Subject: Motor for our positioning stage

Hello,

We build precision positioning stages for optical inspection and need a five-phase hybrid stepper motor, 20,000 a year. It runs open loop from our five-phase chopper driver, which is wired for a pentagon and gives 1.2 A a phase from 24 to 36 V. We need 0.72° a step, 0.09 N m of holding torque and speeds up to 600 rpm. It needn't hold with the power off.

The motor bolts to an aluminium plate with the NEMA 11 pattern: a 28 mm square flange, a Ø22 hole right through the plate, and four M2.5 screws on a 23 mm square that reach 3 mm into the motor. Our coupling takes a Ø6 shaft, 0 to 0.013 mm under size, standing 15 mm out, and grips its last 10 mm. A fibre runs through the motor from behind, so we need a clear passage of at least 3 mm along the shaft's axis.

Behind the plate there is room for 58 mm of length, and 22 mm from the shaft's axis on the connector side. The other sides must stay within the flange. The harness has a five-pole plug at 2.0 mm pitch, which comes along the motor from the plate's side. The motor rides on a moving axis, so please keep it under 220 g.

The belt variant pulls sideways with 50 N at 5 mm from the mounting face, or 25 N at the shaft's tip. The coupling pushes along the shaft with up to 10 N, and the shaft must not shift under that. We expect 20,000 hours in clean indoor air with a little dust, at up to 40 °C.

We are aiming at 35 euros each. You make small motors, and we know your limits: plain two-part plastic moulds, with no walls under 0.6 mm.

Regards,
Stage purchasing

**Design reasoning**

**What the stage asks of 28 mm**

A step of 0.72° is 500 steps a turn. Five phases give ten steps to a tooth pitch, so the rotor needs 50 teeth. The flange leaves about 28 mm for everything across, and I take a 27.8 mm square stack with a 17 mm bore. The rotor is then 16.88 mm in diameter with a gap of 0.06 mm. Each tooth pitch is π × 16.88 / 50 = 1.06 mm, which I split into a 0.54 mm groove and a 0.52 mm tooth.

The torque sets the length. With 28 mm of toothed core, 0.09 N m asks for 90 / (2π × 8.44² × 28) = 0.0072 N/mm² of shear at the gap. I estimate that the magnetic circuit gives 0.10 to 0.12 N m, still to be tested. Half that core length would give about half the torque, and fail. Going the other way, filling the 58 mm on offer would add about 4.5 g per millimetre, some 27 g in all, and break the mass limit. The body comes to 52 mm: 6.5 of front cap, 35.5 of stack and 10 of rear cap.

**Feeding 28 mm of core**

One magnet between two 14 mm cores is the simplest rotor. But a ring of 15.5 by 7.2 mm has a face of 148 mm², and a 14 mm core has a cylinder of 742 mm² to feed. I use two magnets, 1.5 mm thick, and four 7 mm cores, which halves that ratio. The magnets oppose each other, so the cores are north, south, south, north, with a shim between the two south ones. A pulse through the finished motor couldn't do that, so the bare rotor is magnetised before it goes in.

Unlike cores must stand half a tooth pitch apart. The grooves start a quarter pitch off the flat in the core's bore, so the two middle cores simply go on turned over, and one die serves all four.

The stator has ten poles with four teeth each, the groups shifted by fifths of a pitch. The stator stack and the four cores are 0.5 mm electrical steel, stamped and interlocked by half-sheared pegs. The last sheet of each has holes instead, so nothing stands out. The bore is honed and the rotor teeth are ground once the cores are bonded to the shaft.

**Getting copper past a needle**

A moulded sleeve would be the usual way to line the slots, but our thinnest wall is 0.6 mm. My coils leave 1.3 mm between neighbours for a 0.9 mm winding needle. Sleeves would take another 0.475 mm on each side and leave about 0.35 mm. So the slots get folded polyester film, 0.125 mm thick, whose lips cover the backs of the pole shoes. Moulded nylon insulators sit only on the stack's ends, where there is room for 0.62 mm walls.

Each coil has 19.5 turns of 0.3 mm copper, 1.64 m long. At 0.0172 Ω mm²/m over 0.0707 mm² that is 0.40 Ω, so a phase of two coils with its leads has about 0.82 Ω. The half turn is deliberate: the coil ends at the other end of the stack, where the wire crosses to the opposite pole. Each phase is one unbroken wire from terminal pin to terminal pin, drawn round the outside of the insulators' hooks.

**Holding a 0.06 mm gap**

The caps could locate on the outside of the stack, but that surface is only stamped. Instead each cap has a Ø16.99 spigot that enters the honed bore, and its bearing seat is turned in the same clamping. Spigot, seat, ring fit, bearing play and run-out take 0.045 mm at worst.

The bearings are 686, 6 by 13 by 5 mm, 39 mm apart. With 50 N at 5 mm the front one carries 50 × (39 + 9.7) / 39 = 62 N. A spring preload of 16 N makes that equivalent to about 65 N. With a dynamic rating of about 1,000 N, it lasts (1,000/65)³, some 3,600 million turns; 20,000 hours at 600 rpm are 720 million.

The shaft is stainless 303, because a magnetic shaft would bridge the magnets. It is turned, drilled through at 3.3 mm and ground. The tip load is the worse one in bending. In the Ø5.7 relief under the front bearing's rear edge it gives 471 N mm / 16.1 mm³ = 29 MPa. That reverses with every turn, but even tripled for the relief's sharp corners it stays under 90 MPa, against a fatigue limit of about 200. Between the bearings the shaft bows less than 0.005 mm, even reckoned as Ø6 throughout.

**End play**

A wave washer behind the rear bearing gives 16 N at its working height and goes flat 0.15 mm further on. The stack alone varies by half a sheet, 0.25 mm, so fixed shoulders can't set it. Measuring and shimming each motor would work, but costs labour. I use a threaded ring in the pilot, M14 x 0.5, which bears on the front outer ring. It is screwed in until the washer is flat, then back by 108°, which is 0.15 mm. It has 0.6 mm of travel each way, and thread lock keeps the setting.

**Caps and connector**

Milling the caps from bar would mean 40,000 deeply pocketed pieces a year, which doesn't suit 35 euros. They are die cast, so only the locating faces, fits, threads and holes are cut. Zinc would cast well too, but would turn about 20 g of caps into 49 g and take the motor past 220 g. So they are aluminium A380. Four M2.5 tie screws run from the rear into the front cap's tapped holes and fill 2.8 mm of the 6.5; the customer's screws have the other 3.7 mm.

The bought header lies flat along the body with its mouth toward the flange. It is soldered to a horseshoe-shaped glass-epoxy board, 0.8 mm thick, which rests on the rear insulator's hooks and links the header to the five terminal pins. A moulded hood covers it; like the insulators, it draws along the motor's axis from a plain two-part mould. Ribs in the hood take the plug's push, and its feet sit in a T-slot that the stack closes.

**Building it**

The stator is lined, wound and soldered to its board. The cores are bonded on the shaft against a collar, ground, washed and magnetised, and the bearings are pressed on. The rear cap then lies open side up and takes the insulating ring, washer, hood, stator, rotor and front cap. Tie screws, preload ring and label finish it. In the field a worn motor is changed whole.

**Against the brief**

- Step: met, 0.72°.
- Holding torque of 0.09 N m: to be tested; the margin is an estimate.
- 600 rpm: to be tested. I estimate up to 0.8 mH a phase, which at 500 Hz and 1.2 A needs 3 V a phase, and the driver's 24 V has to feed phases in series.
- Driver and plug: met for the driver, five phases in a pentagon. The header has the plug's five poles at 2.0 mm, but series of that pitch don't interchange, so the buyer must still name the plug's.
- Flange, pilot and shaft: met, though the shaft's 15 mm shifts with the preload ring's setting, by up to 0.6 mm either way. The preload ring reaches 3.8 mm at most in front of the face, clear of the coupling at 5.
- Mounting screws: met at nominal size, 3.7 mm of thread for 3. A thin stack takes 0.25 mm of that and the caps' general tolerances 0.2 mm each, which leaves 3.05. So the tie screws mustn't be over length, and their order, which doesn't say so yet, must be changed.
- Passage: met, 3.3 mm for 3.
- Length and height: met, 52 mm of 58, and 19.8 mm of 22 from the axis. The other sides are 0.1 mm inside the flange, except at the 0.1 mm label, which comes level with it; the paint under it could push it a few hundredths past. So before release the label must move to the connector side, which has the height for it, though the harness will partly hide it there.
- Mass: met, 200 g against 220.
- Side loads: met, as worked above.
- Push of 10 N: met, 16 N of preload. A rearward push above that moves the shaft by up to 0.15 mm.
- Life: met for bearing fatigue; the grease is to be tested.
- Dust: to be tested. At the front there is a 0.5 mm gap round the shaft and then the bearing's shield; at the rear the shield stands in an open hole.
- Heat at 40 °C: to be tested. All phases on give 5 × 1.2² × 0.82 = 5.9 W, which would raise the bare body by about 90 K in still air, so the motor relies on the plate. Off the plate, or badly seated on it, the body could pass 130 °C, as copper's resistance rises with heat, and burn a hand, so it can't be released without a hot-surface sign on the rear cap's end face, clear of the harness, and instructions to run it only when bolted flat to an aluminium plate. The model still lacks the sign and the instructions, and its label isn't yet on the connector side.
- Price: not costed; that must be done for 20,000 a year, against the 35 euros, before release. Cast caps, one rotor stamping turned over, film liners and the preload ring serve it.

The weak spot is the air gap: 0.015 mm is left after the fits, and the shaft's bow under side load takes up to 0.005 mm of that.

design.py (build123d, millimetres) builds the pieces and their assembly, and ends with product, the parts list, where each made piece names the folder of its shop programs. Its other words: bodies: what moves as one, the first standing still; joins: how the copies of a body hold; joints: a tree, each at 0 in the pose drawn; flexible: thin and springy; cables: drawn only; order: each copy with the way it comes from, and how far; show: about six seconds of the product at work; stands: false if it is held, hung or bolted down; mounted: what a wall, door or bench holds; part_of: the larger machine; in_place: wound, tied or threaded where it sits; yearly: how many are made in a year; spec: the ratings, loads, sizes and flows of such a product; drives: what moves each axis; tools: tool points with their payload; tolerances: datums, sizes and fits that matter, by piece.

FILE: design.py
"""Five-phase hybrid stepper motor, 28 mm frame, 52 mm long: 0.72 degrees a step, 1.2 A, 0.09 N m."""

import math

from build123d import *


# The motor's own frame: z is the depth behind the mounting face, y points to the connector.
FRAME = 28  # NEMA 11 flange
FRAME_R = 2
FLANGE_T = 3.5
HOLE_PITCH = 23  # NEMA 11: four M2.5
TIE_SINK = 2.8
PILOT_D = 22  # NEMA 11 pilot, h8
PILOT_H = 1.5
GROOVE_D = (22.8, 24.2)  # cast relief round the pilot
GROOVE_DEPTH = 0.4
BODY = 27.8  # across the stack and the caps' skirts
BODY_CHAMFER = 1.2
BODY_BLEND = 1.2
LENGTH = 52
STACK_FRONT = 6.5  # the skirt behind the flange holds the tie screws' threads
DRAFT_OUT, DRAFT_IN = 1, 2  # die castings
DRAFT = 0.5  # mouldings
LEAD_IN = 0.3

# Laminations
SHEET = 0.5
STATOR_SHEETS = 71  # the die gauges the strip and counts the stack to its height, within half a sheet
STACK = STATOR_SHEETS * SHEET
STACK_REAR = STACK_FRONT + STACK
BORE_D = 17
AIR_GAP = 0.06
ROTOR_D = BORE_D - 2 * AIR_GAP
TEETH = 50
TOOTH_ANGLE = 360 / TEETH
TOOTH_GAP, TOOTH_DEPTH = 0.54, 0.42
POLES = 10
POLE_ANGLE = 360 / POLES
POLE_TEETH = 4
POLE_SHIFT = (0, -0.4, 0.2, -0.2, 0.4)  # of each phase's teeth, in pitches: the phases line up in turn
POLE_W = 1.8
SHOE_W = 3.7
SHOE_BACK = 9.4
SLOT_BACK = 11.7
SLOT_FILLET = 0.25
TIE_HOLE = 2.7
DOWEL_HOLE, DOWEL_AT, DOWEL_ANGLES = 1.05, 12.75, (54, 234)  # for the insulators' dowels: a hole, and a radial slot opposite
DOWEL_SLOT = 1.25  # its length takes up the scatter of the moulding's shrinkage
PEG_D, PEG_H, PEG_GRIP = 1, 0.25, 0.02  # half-sheared interlocks
STATOR_PEGS = [(sx * a, sy * b) for a, b in ((12.3, 8.6), (8.6, 12.3)) for sx in (1, -1) for sy in (1, -1)]
ROTOR_PEGS = [(sx * 4.1, sy * 4.1) for sx in (1, -1) for sy in (1, -1)]

# Rotor
CORE_SHEETS = 14  # of strip held to 0.01: the pack ends within 0.7 of its place, and sets no other size
CORE = CORE_SHEETS * SHEET
MAGNET_D, MAGNET_BORE, MAGNET_T = 15.5, 7.2, 1.5
SHIM_D, SHIM_T = 13, 0.5
ROTOR_FRONT = 8.3
CORE_STARTS = [ROTOR_FRONT + k * CORE + gaps for k, gaps in enumerate((0, MAGNET_T, MAGNET_T + SHIM_T, 2 * MAGNET_T + SHIM_T))]
CORE_TURNED = (False, True, True, False)  # the two south cores go on turned over: half a tooth off
CORE_BORE, CORE_FLAT = 7, 3.1
COLLAR_D, COLLAR_L = 8, 1.1  # on the shaft, between the front bearing and the first core
BEARING_BORE, BEARING_D, BEARING_W, BEARING_RING, BALL_D = 6, 13, 5, 8.2, 2  # ball bearing 686
FRONT_BEARING = ROTOR_FRONT - COLLAR_L - BEARING_W
REAR_BEARING = STACK_REAR - 0.8  # against the end of the cores' seat
WASHER_D, WASHER_BORE, WASHER_T, WASHER_FREE = 12.6, 10, 0.2, 0.75  # wave washer: pressed flat it bears 22 N at 1240 MPa, and springs back
END_PLAY = 0.15  # left to the washer by the preload nut; it then presses with 16 N
WASHER_H = WASHER_T + END_PLAY

# Shaft
SHAFT_D = 6
SHAFT_OUT = 15
JOURNAL_D = BEARING_BORE + 0.004  # k5 for the inner rings
JOURNAL_FRONT = FRONT_BEARING - LEAD_IN
SHAFT_CHAMFER = 0.4
SHAFT_BORE, BORE_SINK = 3.3, 3.6  # runs right through, for air, a fibre or a draw screw
SEAT_D, SEAT_FLAT = CORE_BORE - 0.03, CORE_FLAT - 0.02  # the cores are bonded here
SHOULDER_D = 6.8  # the least abutment of a bearing 686
JOURNAL_REAR = REAR_BEARING + BEARING_W + LEAD_IN
SHAFT_END = LENGTH - 0.5
RELIEF_D, RELIEF_W = 5.7, 0.8

# Inside of both caps
POCKET = (12.8, 13.4)  # octagon: from the axis to its flats and to its diagonals
POCKET_R = 1.5
FRONT_POCKET_DEPTH, REAR_POCKET_DEPTH = 3.7, 7.3
CAST_FILLET = 0.4
HUB_D = 17.5
SPIGOT_D, SPIGOT_H, SPIGOT_RELIEF = BORE_D - 0.01, 1, 0.15
REAR_SEAT_DEPTH = REAR_BEARING + BEARING_W + WASHER_H - STACK_REAR
REAR_HOLE = 9.5

BOSS_D, BOSS_H = 17, 3.2
NUT_D, NUT_OUT = 20.6, 1.8
BEAD_D, BEAD_H = 19, 0.2
RECESS_D, RECESS_DEPTH = 9.2, 1.4
DUST_GAP_D = 7
NUT_THREAD, NUT_PITCH = 14, 0.5  # M14 x 0.5
THREAD_RELIEF = 1.2
NUT_NECK_D = 13.2
NUT_CLEAR_D, NUT_CLEAR_DEPTH = 11, 0.5  # clears the bearing's inner ring and shield
NUT_T = 0.6
NUT_TRAVEL = 0.6  # each way: it takes up the scatter of the stack, the caps, the shaft and the bearings
NUT_ROOM_D, NUT_ROOM_DEPTH = 20.7, PILOT_H - NUT_OUT + NUT_T + NUT_TRAVEL
KEY_W, KEY_SPAN, KEY_DEPTH = 2, 9.1, 1.2  # two notches in the recess's floor, for a tube key over the shaft
CAP_RELIEF_D, CAP_THREAD_END = 14.2, 2

# Rear cap
REAR_L = LENGTH - STACK_REAR
STEP_AT = 48.7 - STACK_REAR
STEP_HALF, STEP_R = 9.1, 2.4
REAR_EDGE_R = 0.7
NOTCH_NECK, NOTCH_FOOT, NOTCH_FLOOR, NOTCH_LIP = 8, 9, 11.75, 12.95  # T-slot for the hood: two half widths, two heights
NOTCH_L = REAR_POCKET_DEPTH
TIE_D, TIE_PITCH, TIE_L, TIE_HEAD_D, TIE_HEAD_H = 2.5, 0.45, 45, 4, 1.1  # 2.8 in the front cap, which leaves 3.7 of thread for mounting; 0.3 N m

LINER_T, LINER_R, LINER_PLAY = 0.125, 0.15, 0.02
LINER_L = STACK + 1  # it stands out of the stack at both ends, into the insulators' windows
LIP_TIP = 2.35  # from the pole's middle: the lip covers the shoe's back and shuts the coil in

# Insulators
WALL = 0.62
RIM = (12.55, 13.15)
GATE_AT, GATE_Y, GATE_ROOM_W = 12.15, -4, 2.4  # a gap in the rim keeps the gate's stub off the cap
DOWEL_D, DOWEL_L, DOWEL_LEAD = 1, 2, 0.2
GUARD_AT, GUARD_HALF, GUARD_H, GUARD_R = 9, 2.2, 3, 1.5
SADDLE_R = POLE_W / 2 + LINER_PLAY + LINER_T
HOOK_AT, HOOK_T, HOOK_W, HOOK_H, HOOK_R = 11.2, 0.7, 2.2, 3.3, 0.25  # a wall behind each coil head: crossovers and leads are drawn taut round the outside of these
POST_D, POST_H, POST_AT = 1.8, 3.2, 12.3
POST_ANGLES = (239, 157, 90, 23, 301)  # the pentagon's corners in their order, to pins 1 to 5
TERMINAL_W, TERMINAL_L, TERMINAL_HOLE, TERMINAL_DEPTH = 0.5, 5.6, 0.6, 2  # only the square pin's corners bite into the round hole

# Coils: 19.5 turns of enamelled copper, from one end of the stack to the other
WIRE_D, WIRE_PITCH = 0.3, 0.31
ROWS = 5
LAYER_TURNS = (4, 4, 4, 4, 3)  # the last layer stops short of the bore: 1.3 stays free for the winder's needle of 0.9
COIL_AT = GUARD_AT + WALL + 0.02
COIL_HALF_L = STACK / 2 + WALL  # the straight of each run
PHASE_POLES = (8, 6, 4, 2, 0)  # where each phase starts: neighbours in the pentagon are 72 electrical degrees apart
CROSSOVER_H, CROSSOVER_DROP = 2.6, 0.3  # each sinks from hook to hook, so that three pass without touching
START_LEAD_H, FINISH_LEAD_H = 3.6, 4.2

# Terminal board and insulating ring
BOARD_AT, BOARD_T = 5.5, 0.8  # behind the stack
BOARD, BOARD_R = (12.4, 13), 0.5
BOARD_HOLE_R = 9.2
BOARD_GAP_W = 6
TAB_W, TAB_TOP = 10.5, 18.1
LAND_HOLE = 0.8
FILM, FILM_HOLE_R, FILM_T = (12.25, 12.85), 9.25, 0.2
FILM_TAB_W, FILM_TAB_TOP, FILM_R = 9, 13.6, 0.5

# Header: five poles at 2.0 mm pitch
HEADER_W, HEADER_H = 13.4, 4.2
HEADER_Y = BODY / 2 + 0.3  # clear of the stack, whatever the play of dowels, pins and board
HEADER_L = STACK_REAR + BOARD_AT - 40.3
HEADER_WALL, HEADER_ROOF, HEADER_BACK = 0.7, 1, 2.2
LATCH_W, LATCH_L, LATCH_DEPTH = 4.1, 3, 0.65
FOOT_W, FOOT_H, FOOT_L = 1.8, 1.1, 2.6
PINS, PIN_PITCH, PIN_W, PIN_HOLE = 5, 2, 0.5, 0.8
PIN_Y = 16.3
PIN_L, PIN_TAIL = 6.2, 1.8
PIN_XS = [(k - PINS // 2) * PIN_PITCH for k in range(PINS)]

# Hood
HOOD_W, HOOD_TOP = 16.5, 19.8
HOOD_BOTTOM = BODY / 2 + 0.02
HOOD_LIP, HOOD_LIP_STEP = 1, 0.1  # stands forward over the stack
HOOD_WALL, HOOD_ROOF = 1.2, 1
HOOD_LEAN = 1.2
HOOD_R, HOOD_REAR_R = 0.7, 1.6
HOOD_PLAY = 0.1
CRUSH_W, CRUSH = 0.6, 0.08  # ribs and pips on the feet are crushed in the T-slot, and hold them against its lips and the stack
RIB_X, RIB_T, RIB_PITCH, RIB_PLAY = 5.6, 0.7, 2.4, 0.05  # ribs behind the header take the plug's push

LABEL_L, LABEL_H, LABEL_T, LABEL_R = 26, 18, 0.1, 1.5

CORNERS = [(sx * HOLE_PITCH / 2, sy * HOLE_PITCH / 2) for sx in (1, -1) for sy in (1, -1)]


def polar(r, angle):
    return r * math.cos(math.radians(angle)), r * math.sin(math.radians(angle))


TERMINALS = [polar(POST_AT, a) for a in POST_ANGLES]


def turned(point, angle):
    c, s = polar(1, angle)
    return point[0] * c - point[1] * s, point[0] * s + point[1] * c


def slope(angle):
    return math.tan(math.radians(angle))


def level(z):
    return Plane.XY.offset(z)


def body_outline(across=BODY):
    """The square of the stack and the caps, with blended chamfers."""
    with BuildSketch() as outline:
        Rectangle(across, across)
        chamfer(outline.vertices(), BODY_CHAMFER)
        fillet(outline.vertices(), BODY_BLEND)
    return outline.sketch


def octagon(size, radius, inset=0):
    flat, diagonal = size
    with BuildSketch() as outline:
        Rectangle(2 * (flat - inset), 2 * (flat - inset))
        Rectangle(2 * (diagonal - inset), 2 * (diagonal - inset), rotation=45, mode=Mode.INTERSECT)
        fillet(outline.vertices(), radius - inset)
    return outline.sketch


def revolved(points):
    """A solid about z from its half section, as (diameter, z)."""
    with BuildPart() as solid:
        with BuildSketch(Plane.XZ):
            Polygon(*[(d / 2, z) for d, z in points], align=None)
        revolve(axis=Axis.Z)
    return solid.part


def winding_room(depth):
    """The cast room for the coil heads, round the bearing hub: from z = 0 to depth."""
    with BuildPart() as room:
        extrude(octagon(POCKET, POCKET_R), amount=depth, taper=DRAFT_IN)
        Cone(HUB_D / 2, HUB_D / 2 + depth * slope(DRAFT_IN), depth, align=(Align.CENTER, Align.CENTER, Align.MIN), mode=Mode.SUBTRACT)
        fillet(room.faces().sort_by(Axis.Z)[-1].edges(), CAST_FILLET)
    return room.part


def spigot_section(seat, way):
    """The hub's end as turned, at a cap's seat on the stack; way points into the bore."""
    end = seat + way * SPIGOT_H
    return [(0, seat - way * SPIGOT_RELIEF), (SPIGOT_D, seat - way * SPIGOT_RELIEF), (SPIGOT_D, end - way * LEAD_IN), (SPIGOT_D - 2 * LEAD_IN, end), (0, end)]


def front_cap_shell(stock=0):
    """Flange and skirt as cast, with stock on the mounting face and on the seat."""
    with BuildPart() as shell:
        with BuildSketch(level(FLANGE_T)):
            RectangleRounded(FRAME, FRAME, FRAME_R)
        extrude(amount=-FLANGE_T - stock, taper=DRAFT_OUT)
        extrude(level(FLANGE_T) * body_outline(), amount=STACK_FRONT - FLANGE_T + stock, taper=DRAFT_OUT)
        add(Pos(0, 0, STACK_FRONT) * Rot(180, 0, 0) * winding_room(FRONT_POCKET_DEPTH), mode=Mode.SUBTRACT)
        if stock:
            extrude(level(STACK_FRONT) * octagon(POCKET, POCKET_R), amount=stock, taper=-DRAFT_IN, mode=Mode.SUBTRACT)
    return shell.part


def pilot_groove(stock=0):
    inner, outer = GROOVE_D
    lean = 2 * slope(10)
    return revolved([(inner - lean * stock, -stock), (outer + lean * stock, -stock), (outer - lean * GROOVE_DEPTH, GROOVE_DEPTH), (inner + lean * GROOVE_DEPTH, GROOVE_DEPTH)])


def make_front_cap():
    hub_end = STACK_FRONT + SPIGOT_H
    room_floor = NUT_ROOM_DEPTH - PILOT_H
    relief_end = CAP_THREAD_END + THREAD_RELIEF
    with BuildPart() as cap:
        add(front_cap_shell())
        # pilot and its relief
        add(revolved([(0, 0), (PILOT_D, 0), (PILOT_D, LEAD_IN - PILOT_H), (PILOT_D - LEAD_IN, -PILOT_H), (0, -PILOT_H)]))
        add(pilot_groove(), mode=Mode.SUBTRACT)
        # spigot for the stator's bore
        with BuildSketch(level(STACK_FRONT)):
            Circle(HUB_D / 2 + 1)
        extrude(amount=-SPIGOT_RELIEF, mode=Mode.SUBTRACT)
        add(revolved(spigot_section(STACK_FRONT, 1)))
        # room and thread for the nut, thread relief, seat of the bearing 686
        add(revolved([(0, -PILOT_H), (NUT_ROOM_D, -PILOT_H), (NUT_ROOM_D, room_floor), (NUT_THREAD, room_floor), (NUT_THREAD, CAP_THREAD_END),
                      (CAP_RELIEF_D, CAP_THREAD_END), (CAP_RELIEF_D, relief_end), (BEARING_D, relief_end), (BEARING_D, hub_end - LEAD_IN),
                      (BEARING_D + 2 * LEAD_IN, hub_end), (0, hub_end)]), mode=Mode.SUBTRACT)
        # M2.5 right through: mounting screws from the front, tie screws from the rear
        with Locations(Plane.XY.rotated((180, 0, 0))), Locations(*CORNERS):
            CounterSinkHole(TIE_D / 2, TIE_SINK / 2, depth=STACK_FRONT, counter_sink_angle=90)
    return cap.part


def make_preload_nut():
    """Bears on the front outer ring, and so sets the wave washer's height behind the rear one."""
    face, back, end = -NUT_OUT, NUT_T - NUT_OUT, FRONT_BEARING
    with BuildPart() as nut:
        with BuildSketch(Plane.XZ):
            Polygon(*[(d / 2, z) for d, z in (
                (RECESS_D, -BOSS_H), (BOSS_D - 2 * LEAD_IN, -BOSS_H), (BOSS_D, LEAD_IN - BOSS_H), (BOSS_D, face - BEAD_H),
                (BEAD_D - 2 * BEAD_H, face - BEAD_H), (BEAD_D, face), (NUT_D, face), (NUT_D, back),
                (NUT_NECK_D, back), (NUT_NECK_D, back + THREAD_RELIEF), (NUT_THREAD, back + THREAD_RELIEF),
                (NUT_THREAD, end - LEAD_IN), (NUT_THREAD - 2 * LEAD_IN, end), (NUT_CLEAR_D, end), (NUT_CLEAR_D, end - NUT_CLEAR_DEPTH),
                (DUST_GAP_D, end - NUT_CLEAR_DEPTH), (DUST_GAP_D, RECESS_DEPTH - BOSS_H), (RECESS_D, RECESS_DEPTH - BOSS_H))], align=None)
        revolve(axis=Axis.Z)
        with BuildSketch(level(RECESS_DEPTH - BOSS_H)):
            SlotOverall(KEY_SPAN, KEY_W)
        extrude(amount=KEY_DEPTH, mode=Mode.SUBTRACT)
    return nut.part


def notch_side(inset=0, top=BODY / 2 + 1):
    """One side of the T-slot in the rear cap's top wall, from its floor up past the wall."""
    foot, neck, lip = NOTCH_FOOT - inset, NOTCH_NECK - inset, NOTCH_LIP - inset
    return [(foot, NOTCH_FLOOR + inset), (foot, lip), (neck, lip), (neck, top)]


def hood_notch(stock=0):
    """Lets the board's tab out, and takes the hood's feet."""
    with BuildPart() as notch:
        for z in (-stock, NOTCH_L):
            with BuildSketch(level(z)):
                side = notch_side(z * slope(DRAFT_OUT))
                Polygon(*side, *[(-x, y) for x, y in reversed(side)], align=None)
        loft(ruled=True)
    return notch.part


def rear_cap_shell(stock=0):
    """The rear cap as cast, from its seat at z = 0, with stock on that seat."""
    with BuildPart() as shell:
        extrude(level(-stock) * body_outline(BODY + 2 * stock * slope(DRAFT_OUT)), amount=REAR_L + stock, taper=DRAFT_OUT)
        # corner steps for the screw heads
        with BuildSketch(level(STEP_AT)):
            with GridLocations(2 * STEP_HALF + BODY / 2, 2 * STEP_HALF + BODY / 2, 2, 2):
                RectangleRounded(BODY / 2, BODY / 2, STEP_R)
        extrude(amount=REAR_L - STEP_AT, taper=-2 * DRAFT_IN, mode=Mode.SUBTRACT)
        fillet(shell.faces().sort_by(Axis.Z)[-1].edges(), REAR_EDGE_R)
        add(winding_room(REAR_POCKET_DEPTH), mode=Mode.SUBTRACT)
        if stock:
            extrude(octagon(POCKET, POCKET_R), amount=-stock, taper=-DRAFT_IN, mode=Mode.SUBTRACT)
        add(hood_notch(stock), mode=Mode.SUBTRACT)
    return shell.part


def make_rear_cap():
    with BuildPart() as cap:
        add(rear_cap_shell())
        # spigot for the stator's bore
        with BuildSketch():
            Circle(HUB_D / 2 + 1)
        extrude(amount=SPIGOT_RELIEF, mode=Mode.SUBTRACT)
        add(revolved(spigot_section(0, -1)))
        # pocket for the bearing 686 and its wave washer
        add(revolved([(0, -SPIGOT_H), (BEARING_D + 2 * LEAD_IN, -SPIGOT_H), (BEARING_D, LEAD_IN - SPIGOT_H), (BEARING_D, REAR_SEAT_DEPTH),
                      (0, REAR_SEAT_DEPTH)]), mode=Mode.SUBTRACT)
        add(rear_hole(), mode=Mode.SUBTRACT)
        with BuildSketch():
            with Locations(*CORNERS):
                Circle(TIE_HOLE / 2)
        extrude(amount=STEP_AT, mode=Mode.SUBTRACT)
    return cap.part


def rear_hole(start=REAR_SEAT_DEPTH):
    """The cored hole behind the rear bearing."""
    wide = REAR_HOLE + 2 * (REAR_L - 0.5 - start) * slope(2 * DRAFT_IN)
    return revolved([(0, start), (REAR_HOLE, start), (wide, REAR_L - 0.5), (wide + 1, REAR_L), (0, REAR_L)])


def tooth_shift(pole):
    return POLE_SHIFT[pole % len(POLE_SHIFT)] * TOOTH_ANGLE


def stator_gap_angles(pole):
    """The grooves between one pole's teeth."""
    return [pole * POLE_ANGLE + tooth_shift(pole) + (k - (POLE_TEETH - 2) / 2) * TOOTH_ANGLE for k in range(POLE_TEETH - 1)]


def back_corner(back, flank):
    """Where a slot's straight back meets a flank, in the pole's own axes."""
    along, across = polar(1, POLE_ANGLE / 2)
    return (back - flank * across) / along


def slot_corners(pole):
    """The slot that follows a pole: its mouth's side, the shoe's back and the flank; then the same on the next pole."""
    sides = []
    for k, way in ((pole, 1), (pole + 1, -1)):
        inner, outer = (turned((r, way * SHOE_W / 2), tooth_shift(k)) for r in (BORE_D / 2 - 1, BORE_D / 2))
        tip = inner[1] + (outer[1] - inner[1]) * (SHOE_BACK - inner[0]) / (outer[0] - inner[0])
        points = [inner, (SHOE_BACK, tip), (SHOE_BACK, way * POLE_W / 2), (back_corner(SLOT_BACK, POLE_W / 2), way * POLE_W / 2)]
        sides.append([turned(p, k * POLE_ANGLE) for p in points])
    return sides


def stator_outline():
    with BuildSketch() as sheet:
        add(body_outline())
        Circle(BORE_D / 2, mode=Mode.SUBTRACT)
        for pole in range(POLES):
            near, far = slot_corners(pole)
            with BuildLine() as slot:
                Polyline(*reversed(far), *near, close=True)
            face = Face(slot.wire())
            add(face.fillet_2d(SLOT_FILLET, face.vertices().sort_by_distance((0, 0, 0))[-2:]), mode=Mode.SUBTRACT)
            for angle in stator_gap_angles(pole):
                with Locations(polar(BORE_D / 2 + TOOTH_DEPTH - 1, angle)):
                    SlotOverall(2, TOOTH_GAP, rotation=angle, mode=Mode.SUBTRACT)
        with Locations(*CORNERS):
            Circle(TIE_HOLE / 2, mode=Mode.SUBTRACT)
        with Locations(polar(DOWEL_AT, DOWEL_ANGLES[0])):
            Circle(DOWEL_HOLE / 2, mode=Mode.SUBTRACT)
        with Locations(polar(DOWEL_AT, DOWEL_ANGLES[1])):
            SlotOverall(DOWEL_SLOT, DOWEL_HOLE, rotation=DOWEL_ANGLES[1], mode=Mode.SUBTRACT)
    return sheet.sketch


def rotor_gap_angles():
    """The grooves stand a quarter of a pitch off the flat, so a core that is turned over is half a pitch off."""
    return [90 + (k + 0.25) * TOOTH_ANGLE for k in range(TEETH)]


def rotor_outline():
    with BuildSketch() as sheet:
        Circle(ROTOR_D / 2)
        with PolarLocations(ROTOR_D / 2 - TOOTH_DEPTH + 1, TEETH, start_angle=rotor_gap_angles()[0]):
            SlotOverall(2, TOOTH_GAP, mode=Mode.SUBTRACT)
        Circle(CORE_BORE / 2, mode=Mode.SUBTRACT)
        with Locations((0, CORE_FLAT)):
            Rectangle(CORE_BORE, 1, align=(Align.CENTER, Align.MIN))
    return sheet.sketch


def lamination(outline, pegs, last):
    """Each sheet's pegs grip in the pits of the next; the last sheet of a stack has holes instead."""
    with BuildPart() as sheet:
        extrude(outline, amount=SHEET)
        with BuildSketch():
            with Locations(*pegs):
                Circle(PEG_D / 2)
        extrude(amount=SHEET if last else PEG_H, mode=Mode.SUBTRACT)
        if not last:
            with BuildSketch(level(SHEET)):
                with Locations(*pegs):
                    Circle((PEG_D + PEG_GRIP) / 2)
            extrude(amount=PEG_H)
    return sheet.part


def make_stator_lamination():
    return lamination(stator_outline(), STATOR_PEGS, False)


def make_stator_end_lamination():
    return lamination(stator_outline(), STATOR_PEGS, True)


def make_rotor_lamination():
    return lamination(rotor_outline(), ROTOR_PEGS, False)


def make_rotor_end_lamination():
    return lamination(rotor_outline(), ROTOR_PEGS, True)


def liner_face(depth):
    """A line round the slot on +x, depth in from the iron: a lip, a flank, the back, the other flank and the other lip."""
    shoe, flank = SHOE_BACK + depth, POLE_W / 2 + depth
    near = [turned(p, -POLE_ANGLE / 2) for p in ((shoe, LIP_TIP), (shoe, flank), (back_corner(SLOT_BACK - depth, flank), flank))]
    return [*near, *[(x, -y) for x, y in reversed(near)]]


def make_slot_liner():
    """Lines the slot on +x, about the middle of the stack."""
    outside, inside = liner_face(LINER_PLAY), liner_face(LINER_PLAY + LINER_T)
    with BuildPart() as liner:
        with BuildSketch():
            with BuildLine():
                FilletPolyline(*outside, radius=LINER_R + LINER_T)
                FilletPolyline(*inside, radius=LINER_R)
                for tip in (0, -1):
                    Line(outside[tip], inside[tip])
            make_face()
        extrude(amount=LINER_L / 2, both=True)
    return liner.part


def insulator(hook_h, dowel_angles):
    """Lies on the stack's end at z = 0, with an arm over each pole; its saddles and guards shut the liners in."""
    with BuildPart() as bobbin:
        with BuildSketch():
            with Locations((GUARD_AT, 0)):
                Rectangle(back_corner(SLOT_BACK, 0) - GUARD_AT, POLE_W, align=(Align.MIN, Align.CENTER))
        extrude(amount=WALL)
        # the wire runs over the saddle, between the guard and the hook
        with BuildSketch(Plane.YZ.offset(GUARD_AT + WALL)):
            with Locations((0, WALL)):
                Circle(SADDLE_R)
                Rectangle(2 * SADDLE_R, SADDLE_R, align=(Align.CENTER, Align.MAX), mode=Mode.SUBTRACT)
        extrude(amount=HOOK_AT + HOOK_T / 2 - GUARD_AT - WALL)
        with BuildSketch(Plane.YZ.offset(GUARD_AT)) as guard:
            with Locations((0, WALL)):
                Rectangle(2 * GUARD_HALF, GUARD_H - WALL, align=(Align.CENTER, Align.MIN))
            fillet(guard.vertices().group_by(Axis.Y)[-1], GUARD_R)
        extrude(amount=WALL)
        with BuildSketch(level(WALL)):
            with Locations((HOOK_AT, 0)):
                RectangleRounded(HOOK_T, HOOK_W, HOOK_R, align=(Align.MIN, Align.CENTER))
        extrude(amount=hook_h - WALL, taper=DRAFT)
    with BuildPart() as plate:
        with BuildSketch():
            add(octagon(RIM, POCKET_R))
            RegularPolygon(SLOT_BACK, POLES, major_radius=False, mode=Mode.SUBTRACT)
            with Locations((GATE_AT, GATE_Y)):
                Rectangle(1, GATE_ROOM_W, align=(Align.MIN, Align.CENTER), mode=Mode.SUBTRACT)
        extrude(amount=WALL)
        with PolarLocations(0, POLES):
            add(bobbin.part)
        with Locations(*[polar(DOWEL_AT, a) for a in dowel_angles]):
            Cylinder(DOWEL_D / 2, DOWEL_L, align=(Align.CENTER, Align.CENTER, Align.MAX))
        chamfer(plate.edges().group_by(Axis.Z)[0], DOWEL_LEAD)
    return plate.part


def make_front_insulator():
    return insulator(HOOK_H, [180 - a for a in DOWEL_ANGLES])


def make_rear_insulator():
    """Its hooks rise to carry the board, and five posts hold the terminal pins."""
    with BuildPart() as half:
        add(insulator(BOARD_AT, DOWEL_ANGLES))
        with BuildSketch(level(WALL)):
            with Locations(*TERMINALS):
                Circle(POST_D / 2)
        extrude(amount=POST_H - WALL)
        with Locations(level(POST_H)), Locations(*TERMINALS):
            Hole(TERMINAL_HOLE / 2, TERMINAL_DEPTH)
    return half.part


def make_terminal_pin():
    with BuildPart() as pin:
        Box(TERMINAL_W, TERMINAL_W, TERMINAL_L, align=(Align.CENTER, Align.CENTER, Align.MIN))
        chamfer(pin.edges().filter_by(Plane.XY), 0.15)
    return pin.part


def coil_sides():
    """The wire's runs through the slots, as (x, y). It starts at the hook, climbs to the next layer on one head, and steps along the pole on the other."""
    def place(row, layer, side):
        return COIL_AT + (row + 0.5) * WIRE_PITCH, side * (SADDLE_R + (layer + 0.5) * WIRE_PITCH)

    row = ROWS - 1
    sides = [place(row, 0, 1)]
    for layer, turns in enumerate(LAYER_TURNS):
        for _ in range(turns):
            sides.append(place(row, layer, -1))
            row -= (-1) ** layer
            sides.append(place(row, layer, 1))
    return sides


def make_coil():
    """The winding of the pole on +x, about the middle of the stack."""
    sides = coil_sides()
    with BuildPart() as coil:
        with BuildLine() as path:
            for k, side in enumerate(sides):
                end = COIL_HALF_L * (1 if k % 2 else -1)
                run = Line((*side, -end), (*side, end))
                if k + 1 < len(sides):
                    TangentArc(run @ 1, (*sides[k + 1], end), tangent=run % 1)
        with BuildSketch(level(COIL_HALF_L)):
            with Locations(sides[0]):
                Circle(WIRE_D / 2)
        sweep(path=path.wire(), clean=False)
    return coil.part


def make_shaft():
    tip, collar, sink = -SHAFT_OUT, ROTOR_FRONT - COLLAR_L, (BORE_SINK - SHAFT_BORE) / 2
    with BuildPart() as shaft:
        with BuildSketch(Plane.XZ):
            Polygon(*[(d / 2, z) for d, z in (
                (SHAFT_BORE, tip + sink), (BORE_SINK, tip), (SHAFT_D - 2 * SHAFT_CHAMFER, tip), (SHAFT_D, tip + SHAFT_CHAMFER),
                # front journal, collar
                (SHAFT_D, JOURNAL_FRONT - LEAD_IN), (JOURNAL_D, JOURNAL_FRONT), (JOURNAL_D, collar - RELIEF_W), (RELIEF_D, collar - RELIEF_W), (RELIEF_D, collar),
                (COLLAR_D, collar), (COLLAR_D, ROTOR_FRONT), (RELIEF_D, ROTOR_FRONT), (RELIEF_D, ROTOR_FRONT + RELIEF_W),
                # the cores' seat, whose end is the rear bearing's shoulder
                (SEAT_D, ROTOR_FRONT + RELIEF_W), (SEAT_D, REAR_BEARING - LEAD_IN), (SHOULDER_D, REAR_BEARING), (RELIEF_D, REAR_BEARING), (RELIEF_D, REAR_BEARING + RELIEF_W),
                # rear journal, tail
                (JOURNAL_D, REAR_BEARING + RELIEF_W), (JOURNAL_D, JOURNAL_REAR), (SHAFT_D, JOURNAL_REAR + LEAD_IN), (SHAFT_D, SHAFT_END - SHAFT_CHAMFER),
                (SHAFT_D - 2 * SHAFT_CHAMFER, SHAFT_END), (BORE_SINK, SHAFT_END), (SHAFT_BORE, SHAFT_END - sink))], align=None)
        revolve(axis=Axis.Z)
        # the flat clocks the cores and carries their torque
        with Locations((0, SEAT_FLAT, ROTOR_FRONT + RELIEF_W / 2)):
            Box(SEAT_D, 1, REAR_BEARING - ROTOR_FRONT, align=(Align.CENTER, Align.MIN, Align.MIN), mode=Mode.SUBTRACT)
    return shaft.part


def ring(outer, bore, width, edge=0):
    with BuildPart() as plain:
        with BuildSketch():
            Circle(outer / 2)
            Circle(bore / 2, mode=Mode.SUBTRACT)
        extrude(amount=width)
        if edge:
            chamfer(plain.edges().filter_by(GeomType.CIRCLE).group_by(SortBy.RADIUS)[-1], edge)
    return plain.part


def make_ring_magnet():
    return ring(MAGNET_D, MAGNET_BORE, MAGNET_T, 0.2)


def make_shim_ring():
    return ring(SHIM_D, CORE_BORE + 0.06, SHIM_T)


def ball_track(play=0):
    with BuildPart() as track:
        with Locations((0, 0, BEARING_W / 2)):
            Torus((BEARING_D + BEARING_BORE) / 4, BALL_D / 2 + play)
    return track.part


def make_bearing_inner_ring():
    with BuildPart() as inner:
        add(ring(BEARING_RING, BEARING_BORE, BEARING_W))
        add(ball_track(0.02), mode=Mode.SUBTRACT)
    return inner.part


def make_bearing_outer_ring():
    """With its balls and its two shields, which lie a little below the faces."""
    with BuildPart() as outer:
        add(ring(BEARING_D, BEARING_RING + 0.1, BEARING_W, 0.15))
        add(ball_track())
        for z, way in ((0, 1), (BEARING_W, -1)):
            with BuildSketch(level(z)):
                Circle(BEARING_D / 2 - 0.9)
            extrude(amount=way * 0.3, mode=Mode.SUBTRACT)
    return outer.part


def make_wave_washer():
    wave = (WASHER_H - WASHER_T) / 2
    rims = [Edge.make_spline([(*polar(d / 2, a), wave + wave * math.cos(math.radians(3 * a))) for a in range(0, 360, 10)], periodic=True) for d in (WASHER_BORE, WASHER_D)]
    with BuildPart() as washer:
        extrude(Face.make_surface_from_curves(*rims), amount=WASHER_T, dir=(0, 0, 1))
    return washer.part


def board_outline():
    """A horseshoe round the rear hub, with a tab for the header."""
    with BuildSketch() as outline:
        add(octagon(BOARD, BOARD_R))
        with Locations((0, TAB_TOP)):
            RectangleRounded(TAB_W, TAB_TOP, 0.8, align=(Align.CENTER, Align.MAX))
        fillet([v for v in outline.vertices() if abs(abs(v.X) - TAB_W / 2) < 0.01 and 0 < v.Y < BODY / 2], BOARD_R)
        Circle(BOARD_HOLE_R, mode=Mode.SUBTRACT)
        Rectangle(BOARD_GAP_W, FRAME, align=(Align.CENTER, Align.MAX), mode=Mode.SUBTRACT)
    return outline.sketch


def make_terminal_board():
    with BuildPart() as board:
        extrude(board_outline(), amount=BOARD_T)
        with BuildSketch():
            with Locations(*TERMINALS):
                Circle(LAND_HOLE / 2)
            with Locations(*[(x, PIN_Y) for x in PIN_XS]):
                Circle(PIN_HOLE / 2)
        extrude(amount=BOARD_T, mode=Mode.SUBTRACT)
    return board.part


def film_corners():
    """An octagon, with a tab that lies in the rear cap's notch."""
    flat, diagonal = FILM
    cut = diagonal * math.sqrt(2) - flat
    side = [(cut, -flat), (flat, -cut), (flat, cut), (cut, flat), (FILM_TAB_W / 2, flat), (FILM_TAB_W / 2, FILM_TAB_TOP)]
    return [*side, *[(-x, y) for x, y in reversed(side)]]


def make_insulating_ring():
    with BuildPart() as film:
        with BuildSketch() as outline:
            Polygon(*film_corners(), align=None)
            fillet(outline.vertices(), FILM_R)
            Circle(FILM_HOLE_R, mode=Mode.SUBTRACT)
        extrude(amount=FILM_T)
    return film.part


def make_header():
    """Stands on the board at z = 0, mouth toward the shaft."""
    low = (Align.CENTER, Align.MIN)
    with BuildPart() as header:
        with BuildSketch():
            with Locations((0, HEADER_Y)):
                RectangleRounded(HEADER_W, HEADER_H, 0.2, align=low)
        extrude(amount=-HEADER_L)
        # the plug's room, with a keying rib between each two pins
        with BuildSketch(level(-HEADER_BACK)):
            with Locations((0, HEADER_Y + HEADER_WALL)):
                Rectangle(HEADER_W - 2 * HEADER_WALL, HEADER_H - HEADER_WALL - HEADER_ROOF, align=low)
        extrude(amount=-HEADER_L, mode=Mode.SUBTRACT)
        with BuildSketch(level(-HEADER_BACK)):
            with Locations((0, HEADER_Y + HEADER_WALL)), GridLocations(PIN_PITCH, 0, PINS - 1, 1):
                Rectangle(0.3, 1.2, align=low)
        extrude(amount=-0.8)
        # two pockets for the plug's latch
        with BuildSketch(level(-HEADER_L)):
            with Locations((0, HEADER_Y + HEADER_H - LATCH_DEPTH)), GridLocations(LATCH_W + 0.4, 0, 2, 1):
                Rectangle(LATCH_W, LATCH_DEPTH, align=low)
        extrude(amount=LATCH_L, mode=Mode.SUBTRACT)
        # feet that guide the plug in
        with BuildSketch(level(-HEADER_L)):
            with Locations((0, HEADER_Y)), GridLocations(HEADER_W - FOOT_W, 0, 2, 1):
                RectangleRounded(FOOT_W, FOOT_H, 0.2, align=low)
        extrude(amount=-FOOT_L)
        with BuildSketch():
            with Locations(*[(x, PIN_Y) for x in PIN_XS]):
                Rectangle(PIN_W, PIN_W)
        extrude(amount=-HEADER_BACK, mode=Mode.SUBTRACT)
    return header.part


def make_header_pin():
    with BuildPart() as pin:
        with BuildSketch(level(PIN_TAIL)):
            Rectangle(PIN_W, PIN_W)
        extrude(amount=-PIN_L - PIN_TAIL)
        chamfer(pin.edges().filter_by(Plane.XY), 0.15)
    return pin.part


def hood_section(z, wall=0, radius=0):
    """Across the hood at z. The outside narrows both ways from the parting at z = 0, the room toward the rear."""
    room = wall == HOOD_WALL
    inset = wall + (z if room else abs(z)) * slope(DRAFT_OUT)
    top = HOOD_TOP - inset + (HOOD_WALL - HOOD_ROOF if room else 0)
    bottom = HOOD_BOTTOM - 1 if room else HOOD_BOTTOM + abs(z) * slope(DRAFT)
    with BuildSketch(level(z)) as section:
        with Locations((0, bottom)):
            Rectangle(HOOD_W - 2 * inset, top - bottom, align=(Align.CENTER, Align.MIN))
        if radius:
            fillet(section.vertices().group_by(Axis.Y)[-1], radius)
    return section.sketch


def hood_back(wall=0):
    """The plane of the hood's leaning rear wall, set forward by wall: what lies in front of it is kept."""
    lean = HOOD_LEAN / (HOOD_TOP - HOOD_BOTTOM)
    origin = (0, HOOD_BOTTOM, REAR_L - wall)
    return Plane(origin, x_dir=(1, 0, 0), z_dir=(0, lean, 1))


def hood_room():
    with BuildPart() as room:
        loft([hood_section(z, HOOD_WALL, 0.2) for z in (-HOOD_LIP - 1, REAR_L + 1)], ruled=True)
        split(bisect_by=hood_back(HOOD_WALL), keep=Keep.BOTTOM)
        with BuildSketch(level(BOARD_AT + RIB_PLAY)):
            with Locations((0, PIN_Y)), GridLocations(RIB_X + HOOD_W / 2, RIB_PITCH, 2, 2):
                Rectangle(HOOD_W / 2 - RIB_X, RIB_T)
        extrude(amount=REAR_L - BOARD_AT, taper=-DRAFT, mode=Mode.SUBTRACT)
    return room.part


def hood_feet():
    """Two square-shouldered rails under the side walls. They slide into the rear cap's T-slot, and the stack shuts them in."""
    with BuildPart() as feet:
        for z in (0, NOTCH_L - HOOD_PLAY):
            inset = z * slope(DRAFT_OUT)
            (slot_x, floor), (_, lip), *_ = notch_side(inset)
            toe, neck, sole = slot_x - HOOD_PLAY, NOTCH_NECK - inset - HOOD_PLAY, floor + HOOD_PLAY
            inner, top, middle = HOOD_W / 2 - HOOD_WALL + z * slope(DRAFT), HOOD_BOTTOM + 0.15, (sole + lip) / 2
            with BuildSketch(level(z)):
                Polygon((inner, sole), (neck - CRUSH_W / 2, sole), (neck, floor - CRUSH), (neck + CRUSH_W / 2, sole), (toe, sole),
                        (toe, middle - CRUSH_W / 2), (slot_x + CRUSH, middle), (toe, middle + CRUSH_W / 2), (toe, lip),
                        (neck, lip), (neck, top), (inner, top), align=None)
        loft(ruled=True)
        with Locations((neck, middle, NOTCH_L - HOOD_PLAY)):
            Cone(CRUSH_W / 2, CRUSH_W / 4, HOOD_PLAY + CRUSH, align=(Align.CENTER, Align.CENTER, Align.MIN))
        mirror(about=Plane.YZ)
    return feet.part


def hood_outside():
    with BuildPart() as outside:
        loft([hood_section(z) for z in (0, REAR_L + 1)], ruled=True)
        split(bisect_by=hood_back(), keep=Keep.BOTTOM)
        fillet(outside.faces().sort_by(Axis.Z)[-1].edges().sort_by(Axis.Y)[-1], HOOD_REAR_R)
        fillet([e for e in outside.edges() if abs(e.center().X) > 1 and e.center().Y > HOOD_BOTTOM + 1 and e.center().Z > 1], HOOD_R)
        # the lip is set in a little
        loft([hood_section(z, HOOD_LIP_STEP, HOOD_R) for z in (0, -HOOD_LIP)], ruled=True)
    return outside.part


def make_hood():
    with BuildPart() as hood:
        add(hood_outside())
        add(hood_room(), mode=Mode.SUBTRACT)
        add(hood_feet())
    return hood.part


def make_tie_screw():
    with BuildPart() as screw:
        with BuildSketch(Plane.XZ):
            with BuildLine():
                Polyline((1.1, TIE_HEAD_H), (0, TIE_HEAD_H), (0, -TIE_L), (TIE_D / 2 - LEAD_IN, -TIE_L), (TIE_D / 2, LEAD_IN - TIE_L), (TIE_D / 2, 0),
                         (TIE_HEAD_D / 2, 0), (TIE_HEAD_D / 2, 0.3))
                RadiusArc((TIE_HEAD_D / 2, 0.3), (1.1, TIE_HEAD_H), -1.2)
            make_face()
        revolve(axis=Axis.Z)
        # cross recess
        for angle in (0, 90):
            with BuildSketch(Plane.XZ.rotated((0, 0, angle))):
                Polygon((-1.1, TIE_HEAD_H), (-0.4, 0), (0.4, 0), (1.1, TIE_HEAD_H), (1.1, 2), (-1.1, 2), align=None)
            extrude(amount=0.25, both=True, mode=Mode.SUBTRACT)
    return screw.part


def make_rating_label():
    with BuildPart() as label:
        with BuildSketch():
            RectangleRounded(LABEL_L, LABEL_H, LABEL_R)
        extrude(amount=LABEL_T)
    return label.part


MOTOR = Plane((0, 0, FRAME / 2), x_dir=(-1, 0, 0), z_dir=(0, 1, 0))
OVER = Rot(0, 180, 0)
FRONT, REAR = [0, -1, 0], [0, 1, 0]


def at(z, x=0, y=0):
    return MOTOR.location * Pos(x, y, z)


def point(x, y, z):
    return [round(v, 3) for v in MOTOR.from_local_coords((x, y, z))]


def way(x, y, z):
    return [-x, z, y]


def coil_place(pole):
    """A phase's first coil runs from the rear to the front. Its second comes back, so it is the same coil turned over, and has the same sense."""
    return at(STACK_FRONT + STACK / 2) * Rot(0, 0, pole * POLE_ANGLE) * Rot(0 if pole in PHASE_POLES else 180, 0, 0)


def rotor_sheet_place(core, sheet):
    if CORE_TURNED[core]:
        return at(CORE_STARTS[core] + CORE - sheet * SHEET) * OVER
    return at(CORE_STARTS[core] + sheet * SHEET)

if __name__ == "__main__":
    stator_sheet, rotor_sheet, rotor_end = make_stator_lamination(), make_rotor_lamination(), make_rotor_end_lamination()
    coil, liner, terminal = make_coil(), make_slot_liner(), make_terminal_pin()
    magnet, pin, screw = make_ring_magnet(), make_header_pin(), make_tie_screw()
    inner_ring, outer_ring = make_bearing_inner_ring(), make_bearing_outer_ring()
    middle, board_at = STACK_FRONT + STACK / 2, STACK_REAR + BOARD_AT
    assembly = Compound(children=[
        at(0) * make_front_cap(),  # Front cap-1
        at(0) * make_preload_nut(),  # Preload nut-1
        *[at(STACK_FRONT + k * SHEET) * stator_sheet for k in range(STATOR_SHEETS - 1)],  # Stator lamination
        at(STACK_REAR - SHEET) * make_stator_end_lamination(),  # Stator end lamination-1
        *[at(middle) * Rot(0, 0, (k + 0.5) * POLE_ANGLE) * liner for k in range(POLES)],  # Slot liner
        at(STACK_FRONT) * OVER * make_front_insulator(),  # Front insulator-1
        at(STACK_REAR) * make_rear_insulator(),  # Rear insulator-1
        *[at(STACK_REAR + POST_H - TERMINAL_DEPTH, x, y) * terminal for x, y in TERMINALS],  # Terminal pin
        *[coil_place(pole) * coil for pole in range(POLES)],  # Stator coil
        at(board_at) * make_terminal_board(),  # Terminal board-1
        at(board_at) * make_header(),  # Header-1
        *[at(board_at, x, PIN_Y) * pin for x in PIN_XS],  # Header pin
        at(STACK_REAR + REAR_POCKET_DEPTH - FILM_T) * make_insulating_ring(),  # Insulating ring-1
        at(STACK_REAR) * make_hood(),  # Hood-1
        at(STACK_REAR) * make_rear_cap(),  # Rear cap-1
        *[at(STACK_REAR + STEP_AT, x, y) * screw for x, y in CORNERS],  # Tie screw
        at(0) * make_shaft(),  # Shaft-1
        *[rotor_sheet_place(core, k) * rotor_sheet for core in range(4) for k in range(CORE_SHEETS - 1)],  # Rotor lamination
        *[rotor_sheet_place(core, CORE_SHEETS - 1) * rotor_end for core in range(4)],  # Rotor end lamination
        *[at(CORE_STARTS[core] + CORE) * magnet for core in (0, 2)],  # Rotor magnet
        at(CORE_STARTS[1] + CORE) * make_shim_ring(),  # Shim ring-1
        *[at(z) * inner_ring for z in (FRONT_BEARING, REAR_BEARING)],  # Bearing inner ring
        *[at(z) * outer_ring for z in (FRONT_BEARING, REAR_BEARING)],  # Bearing outer ring
        at(REAR_BEARING + BEARING_W) * make_wave_washer(),  # Wave washer-1
        at(middle, BODY / 2) * Rot(0, 90, 0) * make_rating_label(),  # Rating label-1
    ])

STATOR = [f"Stator lamination-{k}" for k in range(1, STATOR_SHEETS)] + ["Stator end lamination-1"]
CORES = [[f"Rotor lamination-{core * (CORE_SHEETS - 1) + k}" for k in range(1, CORE_SHEETS)] + [f"Rotor end lamination-{core + 1}"] for core in range(4)]
COILS = [f"Stator coil-{k + 1}" for k in range(POLES)]
LINERS = [f"Slot liner-{k + 1}" for k in range(POLES)]
TERMINAL_PINS = [f"Terminal pin-{k + 1}" for k in range(PINS)]
HEADER = ["Header-1"] + [f"Header pin-{k + 1}" for k in range(PINS)]
HEADER_NAME = "shrouded header, 5 poles, 2.0 mm pitch, top entry, 3 A 100 V"


def put(*copies, side=REAR, travel=70):
    return {"put": list(copies), "from": side, "travel": travel}


def stacked(name, sheets, side):
    return {"group": name, "steps": [{"put": sheets[:1]}, *[put(sheet, side=side, travel=3) for sheet in sheets[1:]]]}


def wire(stops):
    """A wire through stops, each a pole, a spot in that pole's axes and a depth."""
    points = [Vector(point(*turned(spot, pole * POLE_ANGLE), z)) for pole, spot, z in stops]
    steps = [(b - a).normalized() for a, b in zip(points, points[1:])]
    headings = [(a + b).normalized() for a, b in zip([steps[0], *steps], [*steps, steps[-1]])]
    return {"d": WIRE_D, "finish": "copper", "through": [["stator", list(p), [round(v, 3) for v in h]] for p, h in zip(points, headings)]}


def behind_hook(pole, side, z):
    """Along a hook's back, from one side to the other."""
    return [(pole, (HOOK_AT + HOOK_T + WIRE_PITCH / 2, s * (HOOK_W - HOOK_R) / 2), z) for s in (side, -side)]


def beside_hook(pole, side, z):
    return [(pole, (HOOK_AT + HOOK_T / 2, side * (HOOK_W / 2 + WIRE_PITCH)), z)]


def phase(k):
    """From terminal pin k to the next: the start lead, the crossover at the front, and the finish lead."""
    first, second = PHASE_POLES[k], PHASE_POLES[k] - POLES // 2
    (start_x, start_y), *_, (finish_x, finish_y) = coil_sides()
    front, rear, clear = STACK_FRONT - WALL, STACK_REAR + WALL, WIRE_PITCH * 2
    start_z, finish_z = STACK_REAR + START_LEAD_H, STACK_REAR + FINISH_LEAD_H
    heights = [STACK_FRONT - CROSSOVER_H + n * CROSSOVER_DROP for n in range(first - second + 1)]
    return [wire([(first, (start_x, start_y), rear), *beside_hook(first, 1, rear + clear), *behind_hook(first, 1, start_z - clear),
                  *behind_hook(first - 1, 1, start_z), (0, TERMINALS[k], start_z)]),
            wire([(first, (finish_x, finish_y), front), (first, (finish_x, finish_y), heights[0] + WIRE_PITCH), *beside_hook(first, 1, heights[0]),
                  *[stop for n, z in enumerate(heights) for stop in behind_hook(first - n, 1, z)],
                  *beside_hook(second, -1, heights[-1]), (second, (start_x, -start_y), front)]),
            wire([(second, (finish_x, -finish_y), rear), (second, (finish_x, -finish_y), start_z - clear), *beside_hook(second, -1, finish_z),
                  *behind_hook(second, -1, finish_z), *behind_hook(second + 1, -1, finish_z), (0, TERMINALS[(k + 1) % PINS], finish_z)])]


product = {
    "name": "Five-phase hybrid stepper motor, 28 mm frame",
    "yearly": 20000,
    "part_of": "precision positioning stage",
    "stands": False,
    "mounted": ["Front cap-1"],
    "pieces": {
        "Front cap": {"folder": "front_cap", "material": "aluminium A380", "finish": "aluminium",
                      "threads": [{"male": False, "d": NUT_THREAD, "pitch": NUT_PITCH, "from": [0, 0, NUT_ROOM_DEPTH - PILOT_H], "to": [0, 0, CAP_THREAD_END]}]},
        # The nut goes in with thread lock, which keeps its setting.
        "Preload nut": {"folder": "preload_nut", "material": "aluminium 6061-T6", "finish": "black anodised",
                        "threads": [{"male": True, "d": NUT_THREAD, "pitch": NUT_PITCH, "from": [0, 0, FRONT_BEARING], "to": [0, 0, NUT_T - NUT_OUT + THREAD_RELIEF]}]},
        "Rear cap": {"folder": "rear_cap", "material": "aluminium A380", "finish": "black paint"},
        # Only the outside of the finished stack is painted, and the paint hides its seams
        "Stator lamination": {"folder": "stator_lamination", "material": "electrical steel M400-50A", "finish": "black paint"},
        "Stator end lamination": {"folder": "stator_end_lamination", "material": "electrical steel M400-50A", "finish": "black paint"},
        "Front insulator": {"folder": "front_insulator", "material": "PA6 V0", "finish": "white plastic"},
        "Rear insulator": {"folder": "rear_insulator", "material": "PA6 V0", "finish": "white plastic"},
        "Slot liner": {"folder": "slot_liner", "material": "PET", "finish": "white plastic"},
        "Terminal pin": {"bought": f"bobbin terminal pin, {TERMINAL_W} square x {TERMINAL_L}, tinned phosphor bronze", "material": "phosphor bronze", "finish": "tin", "grams": 0.012},
        # A needle winds each coil on its pole, where the liners' lips, the guards and the hooks hold it
        "Stator coil": {"folder": "stator_coil", "material": "copper", "finish": "copper", "flexible": True},
        "Terminal board": {"folder": "terminal_board", "material": "FR4", "finish": "green plastic"},
        "Header": {"bought": HEADER_NAME, "material": "PA66", "finish": "#ecebdc plastic", "grams": 0.3},
        "Header pin": {"bought": HEADER_NAME, "material": "brass", "finish": "tin", "grams": 0.02},
        "Insulating ring": {"folder": "insulating_ring", "material": "PET", "finish": "white plastic"},
        "Hood": {"folder": "hood", "material": "PA6 V0", "finish": "black plastic"},
        "Tie screw": {"bought": f"motor tie screw M{TIE_D}x{TIE_L}, low pan head, cross recess, class 8.8, black zinc, thread lock", "material": "steel", "finish": "blackened steel", "grams": 1.6,
                      "threads": [{"male": True, "d": TIE_D, "pitch": TIE_PITCH, "from": [0, 0, 10 - TIE_L], "to": [0, 0, -TIE_L]}]},
        "Shaft": {"folder": "shaft", "material": "stainless steel 303", "finish": "stainless steel"},
        "Rotor lamination": {"folder": "rotor_lamination", "material": "electrical steel M400-50A", "finish": "steel"},
        "Rotor end lamination": {"folder": "rotor_end_lamination", "material": "electrical steel M400-50A", "finish": "steel"},
        # Made to size and bought unmagnetised; they are magnetised against each other on the bare, ground rotor
        "Rotor magnet": {"bought": f"ring magnet {MAGNET_D} x {MAGNET_BORE} x {MAGNET_T}, oriented along its axis, neodymium N35SH, 150 C", "material": "neodymium magnet", "finish": "nickel", "grams": 1.7},
        "Shim ring": {"bought": f"shim ring {CORE_BORE} x {SHIM_D} x {SHIM_T}, steel, DIN 988", "material": "steel strip, cold rolled", "finish": "steel", "grams": 0.37},
        "Bearing inner ring": {"bought": "BEARING 686"},
        "Bearing outer ring": {"bought": "BEARING 686"},
        "Wave washer": {"bought": f"wave spring washer {WASHER_D} x {WASHER_BORE} x {WASHER_T}, three waves, {WASHER_FREE} free, 16 N at {WASHER_H:g}",
                        "material": "spring steel", "finish": "bright steel", "grams": 0.072, "flexible": True},
        "Rating label": {"folder": "rating_label", "material": "PET", "finish": "light grey plastic"},
    },
    "bodies": {
        "stator": ["Front cap-1"],
        "rotor": ["Shaft-1", *sum(CORES, []), "Rotor magnet-1", "Rotor magnet-2", "Shim ring-1", "Bearing inner ring-1", "Bearing inner ring-2"],
    },
    "joins": [
        *[[a, b, "press"] for stack in (STATOR, *CORES) for a, b in zip(stack, stack[1:])],
        *[[sheet, "Shaft-1", "glue"] for sheet in sum(CORES, [])[1:]],  # the first sheet lies over the relief, between the collar and its neighbour
        ["Rotor magnet-1", CORES[0][-1], "glue"], ["Rotor magnet-1", CORES[1][-1], "glue"],
        ["Rotor magnet-2", CORES[2][0], "glue"], ["Rotor magnet-2", CORES[3][0], "glue"],
        ["Bearing inner ring-1", "Shaft-1", "press"], ["Bearing inner ring-2", "Shaft-1", "press"],
        *[[pin, "Rear insulator-1", "press"] for pin in TERMINAL_PINS],
        *[[pin, "Terminal board-1", "solder"] for pin in TERMINAL_PINS + HEADER[1:]],
        ["Insulating ring-1", "Rear cap-1", "glue"],  # its film is self-adhesive
        ["Hood-1", "Rear cap-1", "press"],
        ["Rating label-1", STATOR[STATOR_SHEETS // 2], "glue"],
    ],
    "joints": [{"name": "shaft", "type": "hinge", "on": "stator", "moves": "rotor", "at": point(0, 0, 0), "axis": FRONT}],
    "drives": [{"joint": "shaft", "by": ["Stator coil-1", "Rotor magnet-1"], "rated": 0.09, "peak": 0.09, "speed": 3600, "brake": False}],
    "tools": [{"on": "Shaft-1", "at": point(0, 0, -SHAFT_OUT), "payload_kg": 2.5}],  # the side load of 25 N at the tip
    # Supply: a separate five-phase chopper driver, 24 to 36 V, 1.2 A a phase, through the header; its emergency stop cuts that supply.
    # Pins 1 to 5 lead through the board to the five terminal pins, in order round the pentagon. From each to the next lies one phase of 0.82 ohm:
    # a lead, a coil, a crossover, the opposite coil and its lead. The phases lie at 288, 216, 144, 72 and 0 electrical degrees, as a driver needs
    # that feeds neighbours in series (new pentagon): each step turns the field 36 degrees, and the shaft 0.72. There is no brake, encoder or sensor.
    "cables": [lead for k in range(PINS) for lead in phase(k)],
    "order": [
        stacked("stack", STATOR, REAR),
        {"group": "connector", "steps": [{"put": ["Terminal board-1"]}, put(*HEADER, side=FRONT, travel=10)]},
        {"group": "pinned insulator", "steps": [{"put": ["Rear insulator-1"]}, put(*TERMINAL_PINS, travel=10)]},
        {"group": "wound stator", "steps": [
            {"put": ["@stack"]}, put("Front insulator-1", side=FRONT, travel=10), put(*LINERS, travel=40), put("@pinned insulator", travel=10),
            # The winder goes from pin to pin, and the wraps are dipped in solder before the board goes on.
            *[{"put": [COILS[(first + pole) % POLES]], "in_place": "wound"} for first in PHASE_POLES for pole in (0, POLES // 2)], put("@connector", travel=20)]},
        *[stacked(f"core {k + 1}", core, FRONT if CORE_TURNED[k] else REAR) for k, core in enumerate(CORES)],
        {"group": "rotor", "steps": [
            {"put": ["Shaft-1"]},
            # The pack is bonded against the collar, with a comb in its teeth, and the teeth are then ground true to the journals.
            *[put(item, travel=50) for item in ("@core 1", "Rotor magnet-1", "@core 2", "Shim ring-1", "@core 3", "Rotor magnet-2", "@core 4")],
            # The washed rotor is magnetised now, outside the stator, by two opposed coils that fit closely, one round each magnet (3 T in each).
            # A Hall probe checks that the cores are north, south, south, north. Then each bearing is pressed home on its shoulder.
            put("Bearing inner ring-1", "Bearing outer ring-1", side=FRONT, travel=30), put("Bearing inner ring-2", "Bearing outer ring-2", travel=15)]},
        # The motor is built up on its rear cap, open side up: the bearing's pocket centres the wave washer, and the hub the insulating ring.
        {"put": ["Rear cap-1"]}, *[put(item, side=FRONT, travel=15) for item in ("Insulating ring-1", "Wave washer-1", "Hood-1", "@wound stator")],
        # A guide holds the rotor by its shaft against the magnets' pull.
        put("@rotor", side=FRONT), put("Front cap-1", side=FRONT, travel=30), put(*[f"Tie screw-{k}" for k in range(1, 5)], travel=55),
        # The nut is screwed in until the washer is flat, and back by the end play: 108 degrees.
        put("Preload nut-1", side=FRONT, travel=25),
        put("Rating label-1", side=[-1, 0, 0], travel=10),
    ],
    "show": [{"move": {"shaft": 90}, "seconds": 0.8}, {"move": {"shaft": 180}, "seconds": 0.8}, {"move": {"shaft": 900}, "seconds": 2.4, "steady": True}, {"move": {"shaft": 0}, "seconds": 2}],
    # Of the air gap's 0.06, the spigot takes 0.013 at worst, the seat's position 0.01, the outer ring's fit 0.01, the preloaded bearing 0.007
    # and the rotor's run-out 0.005. The limits of bore and teeth hold for the honed stack, and for the rotor as ground on its journals.
    "tolerances": {
        "Front cap": {"general": "ISO 2768-mK", "datums": [[BODY / 2 - 0.6, 0, STACK_FRONT], [SPIGOT_D / 2, 0, STACK_FRONT + 0.3]],
                      "features": [{"at": [0, 0, STACK_FRONT - 1], "d": BEARING_D, "size": "H6", "position": 0.02, "ra": 0.8},
                                   {"at": [SPIGOT_D / 2, 0, STACK_FRONT + 0.3], "size": "js6"}, {"at": [PILOT_D / 2, 0, -0.6], "size": "h8", "position": 0.05}]},
        "Rear cap": {"general": "ISO 2768-mK", "datums": [[BODY / 2 - 0.6, 0, 0], [SPIGOT_D / 2, 0, -0.3]],
                     "features": [{"at": [0, 0, 2], "d": BEARING_D, "size": "H6", "position": 0.02, "ra": 0.8}, {"at": [SPIGOT_D / 2, 0, -0.3], "size": "js6"},
                                  {"at": [WASHER_D / 2 - 0.5, 0, REAR_SEAT_DEPTH], "place": 0.05}]},
        "Shaft": {"general": "ISO 2768-mK", "datums": [[COLLAR_D / 2 - 0.5, 0, ROTOR_FRONT - COLLAR_L], [JOURNAL_D / 2, 0, FRONT_BEARING + BEARING_W / 2]],
                  "features": [{"at": [SHAFT_D / 2, 0, -SHAFT_OUT / 2], "size": [-0.013, 0], "position": 0.02},
                               {"at": [JOURNAL_D / 2, 0, FRONT_BEARING + BEARING_W / 2], "size": "js5", "ra": 0.4},
                               {"at": [JOURNAL_D / 2, 0, REAR_BEARING + BEARING_W / 2], "size": "js5", "position": 0.008, "ra": 0.4},
                               {"at": [SEAT_D / 2, 0, CORE_STARTS[1]], "size": "h7", "position": 0.01}, {"at": [0, SEAT_FLAT, CORE_STARTS[1]], "place": 0.02},
                               {"at": [SHOULDER_D / 2 - 0.2, 0, REAR_BEARING], "place": 0.05}]},
        **{name: {"features": [{"at": [*polar(BORE_D / 2, TOOTH_ANGLE / 2), SHEET / 2], "size": "H6"}]} for name in ("Stator lamination", "Stator end lamination")},
        **{name: {"features": [{"at": [*polar(ROTOR_D / 2, rotor_gap_angles()[0] + TOOTH_ANGLE / 2), SHEET / 2], "size": "h6", "position": 0.01},
                               {"at": [CORE_BORE / 2, 0, SHEET / 2], "size": [0, 0.07]}]} for name in ("Rotor lamination", "Rotor end lamination")},
    },
    "spec": {
        "size": [FRAME, LENGTH + SHAFT_OUT, FRAME / 2 + HOOD_TOP], "grams": 200, "volts": 24, "watts": 6, "ambient": 40, "rpm": 600,
        "mates": [["Front cap-1", "NEMA 11"]],
        "loads": [{"on": "Shaft-1", "newtons": 50, "way": [0, 0, -1], "at": point(0, 0, -5)},
                  {"on": "Shaft-1", "newtons": 25, "way": [0, 0, -1], "at": point(0, 0, -SHAFT_OUT)},
                  {"joint": "shaft", "newton_metres": 0.09}],
    },
}
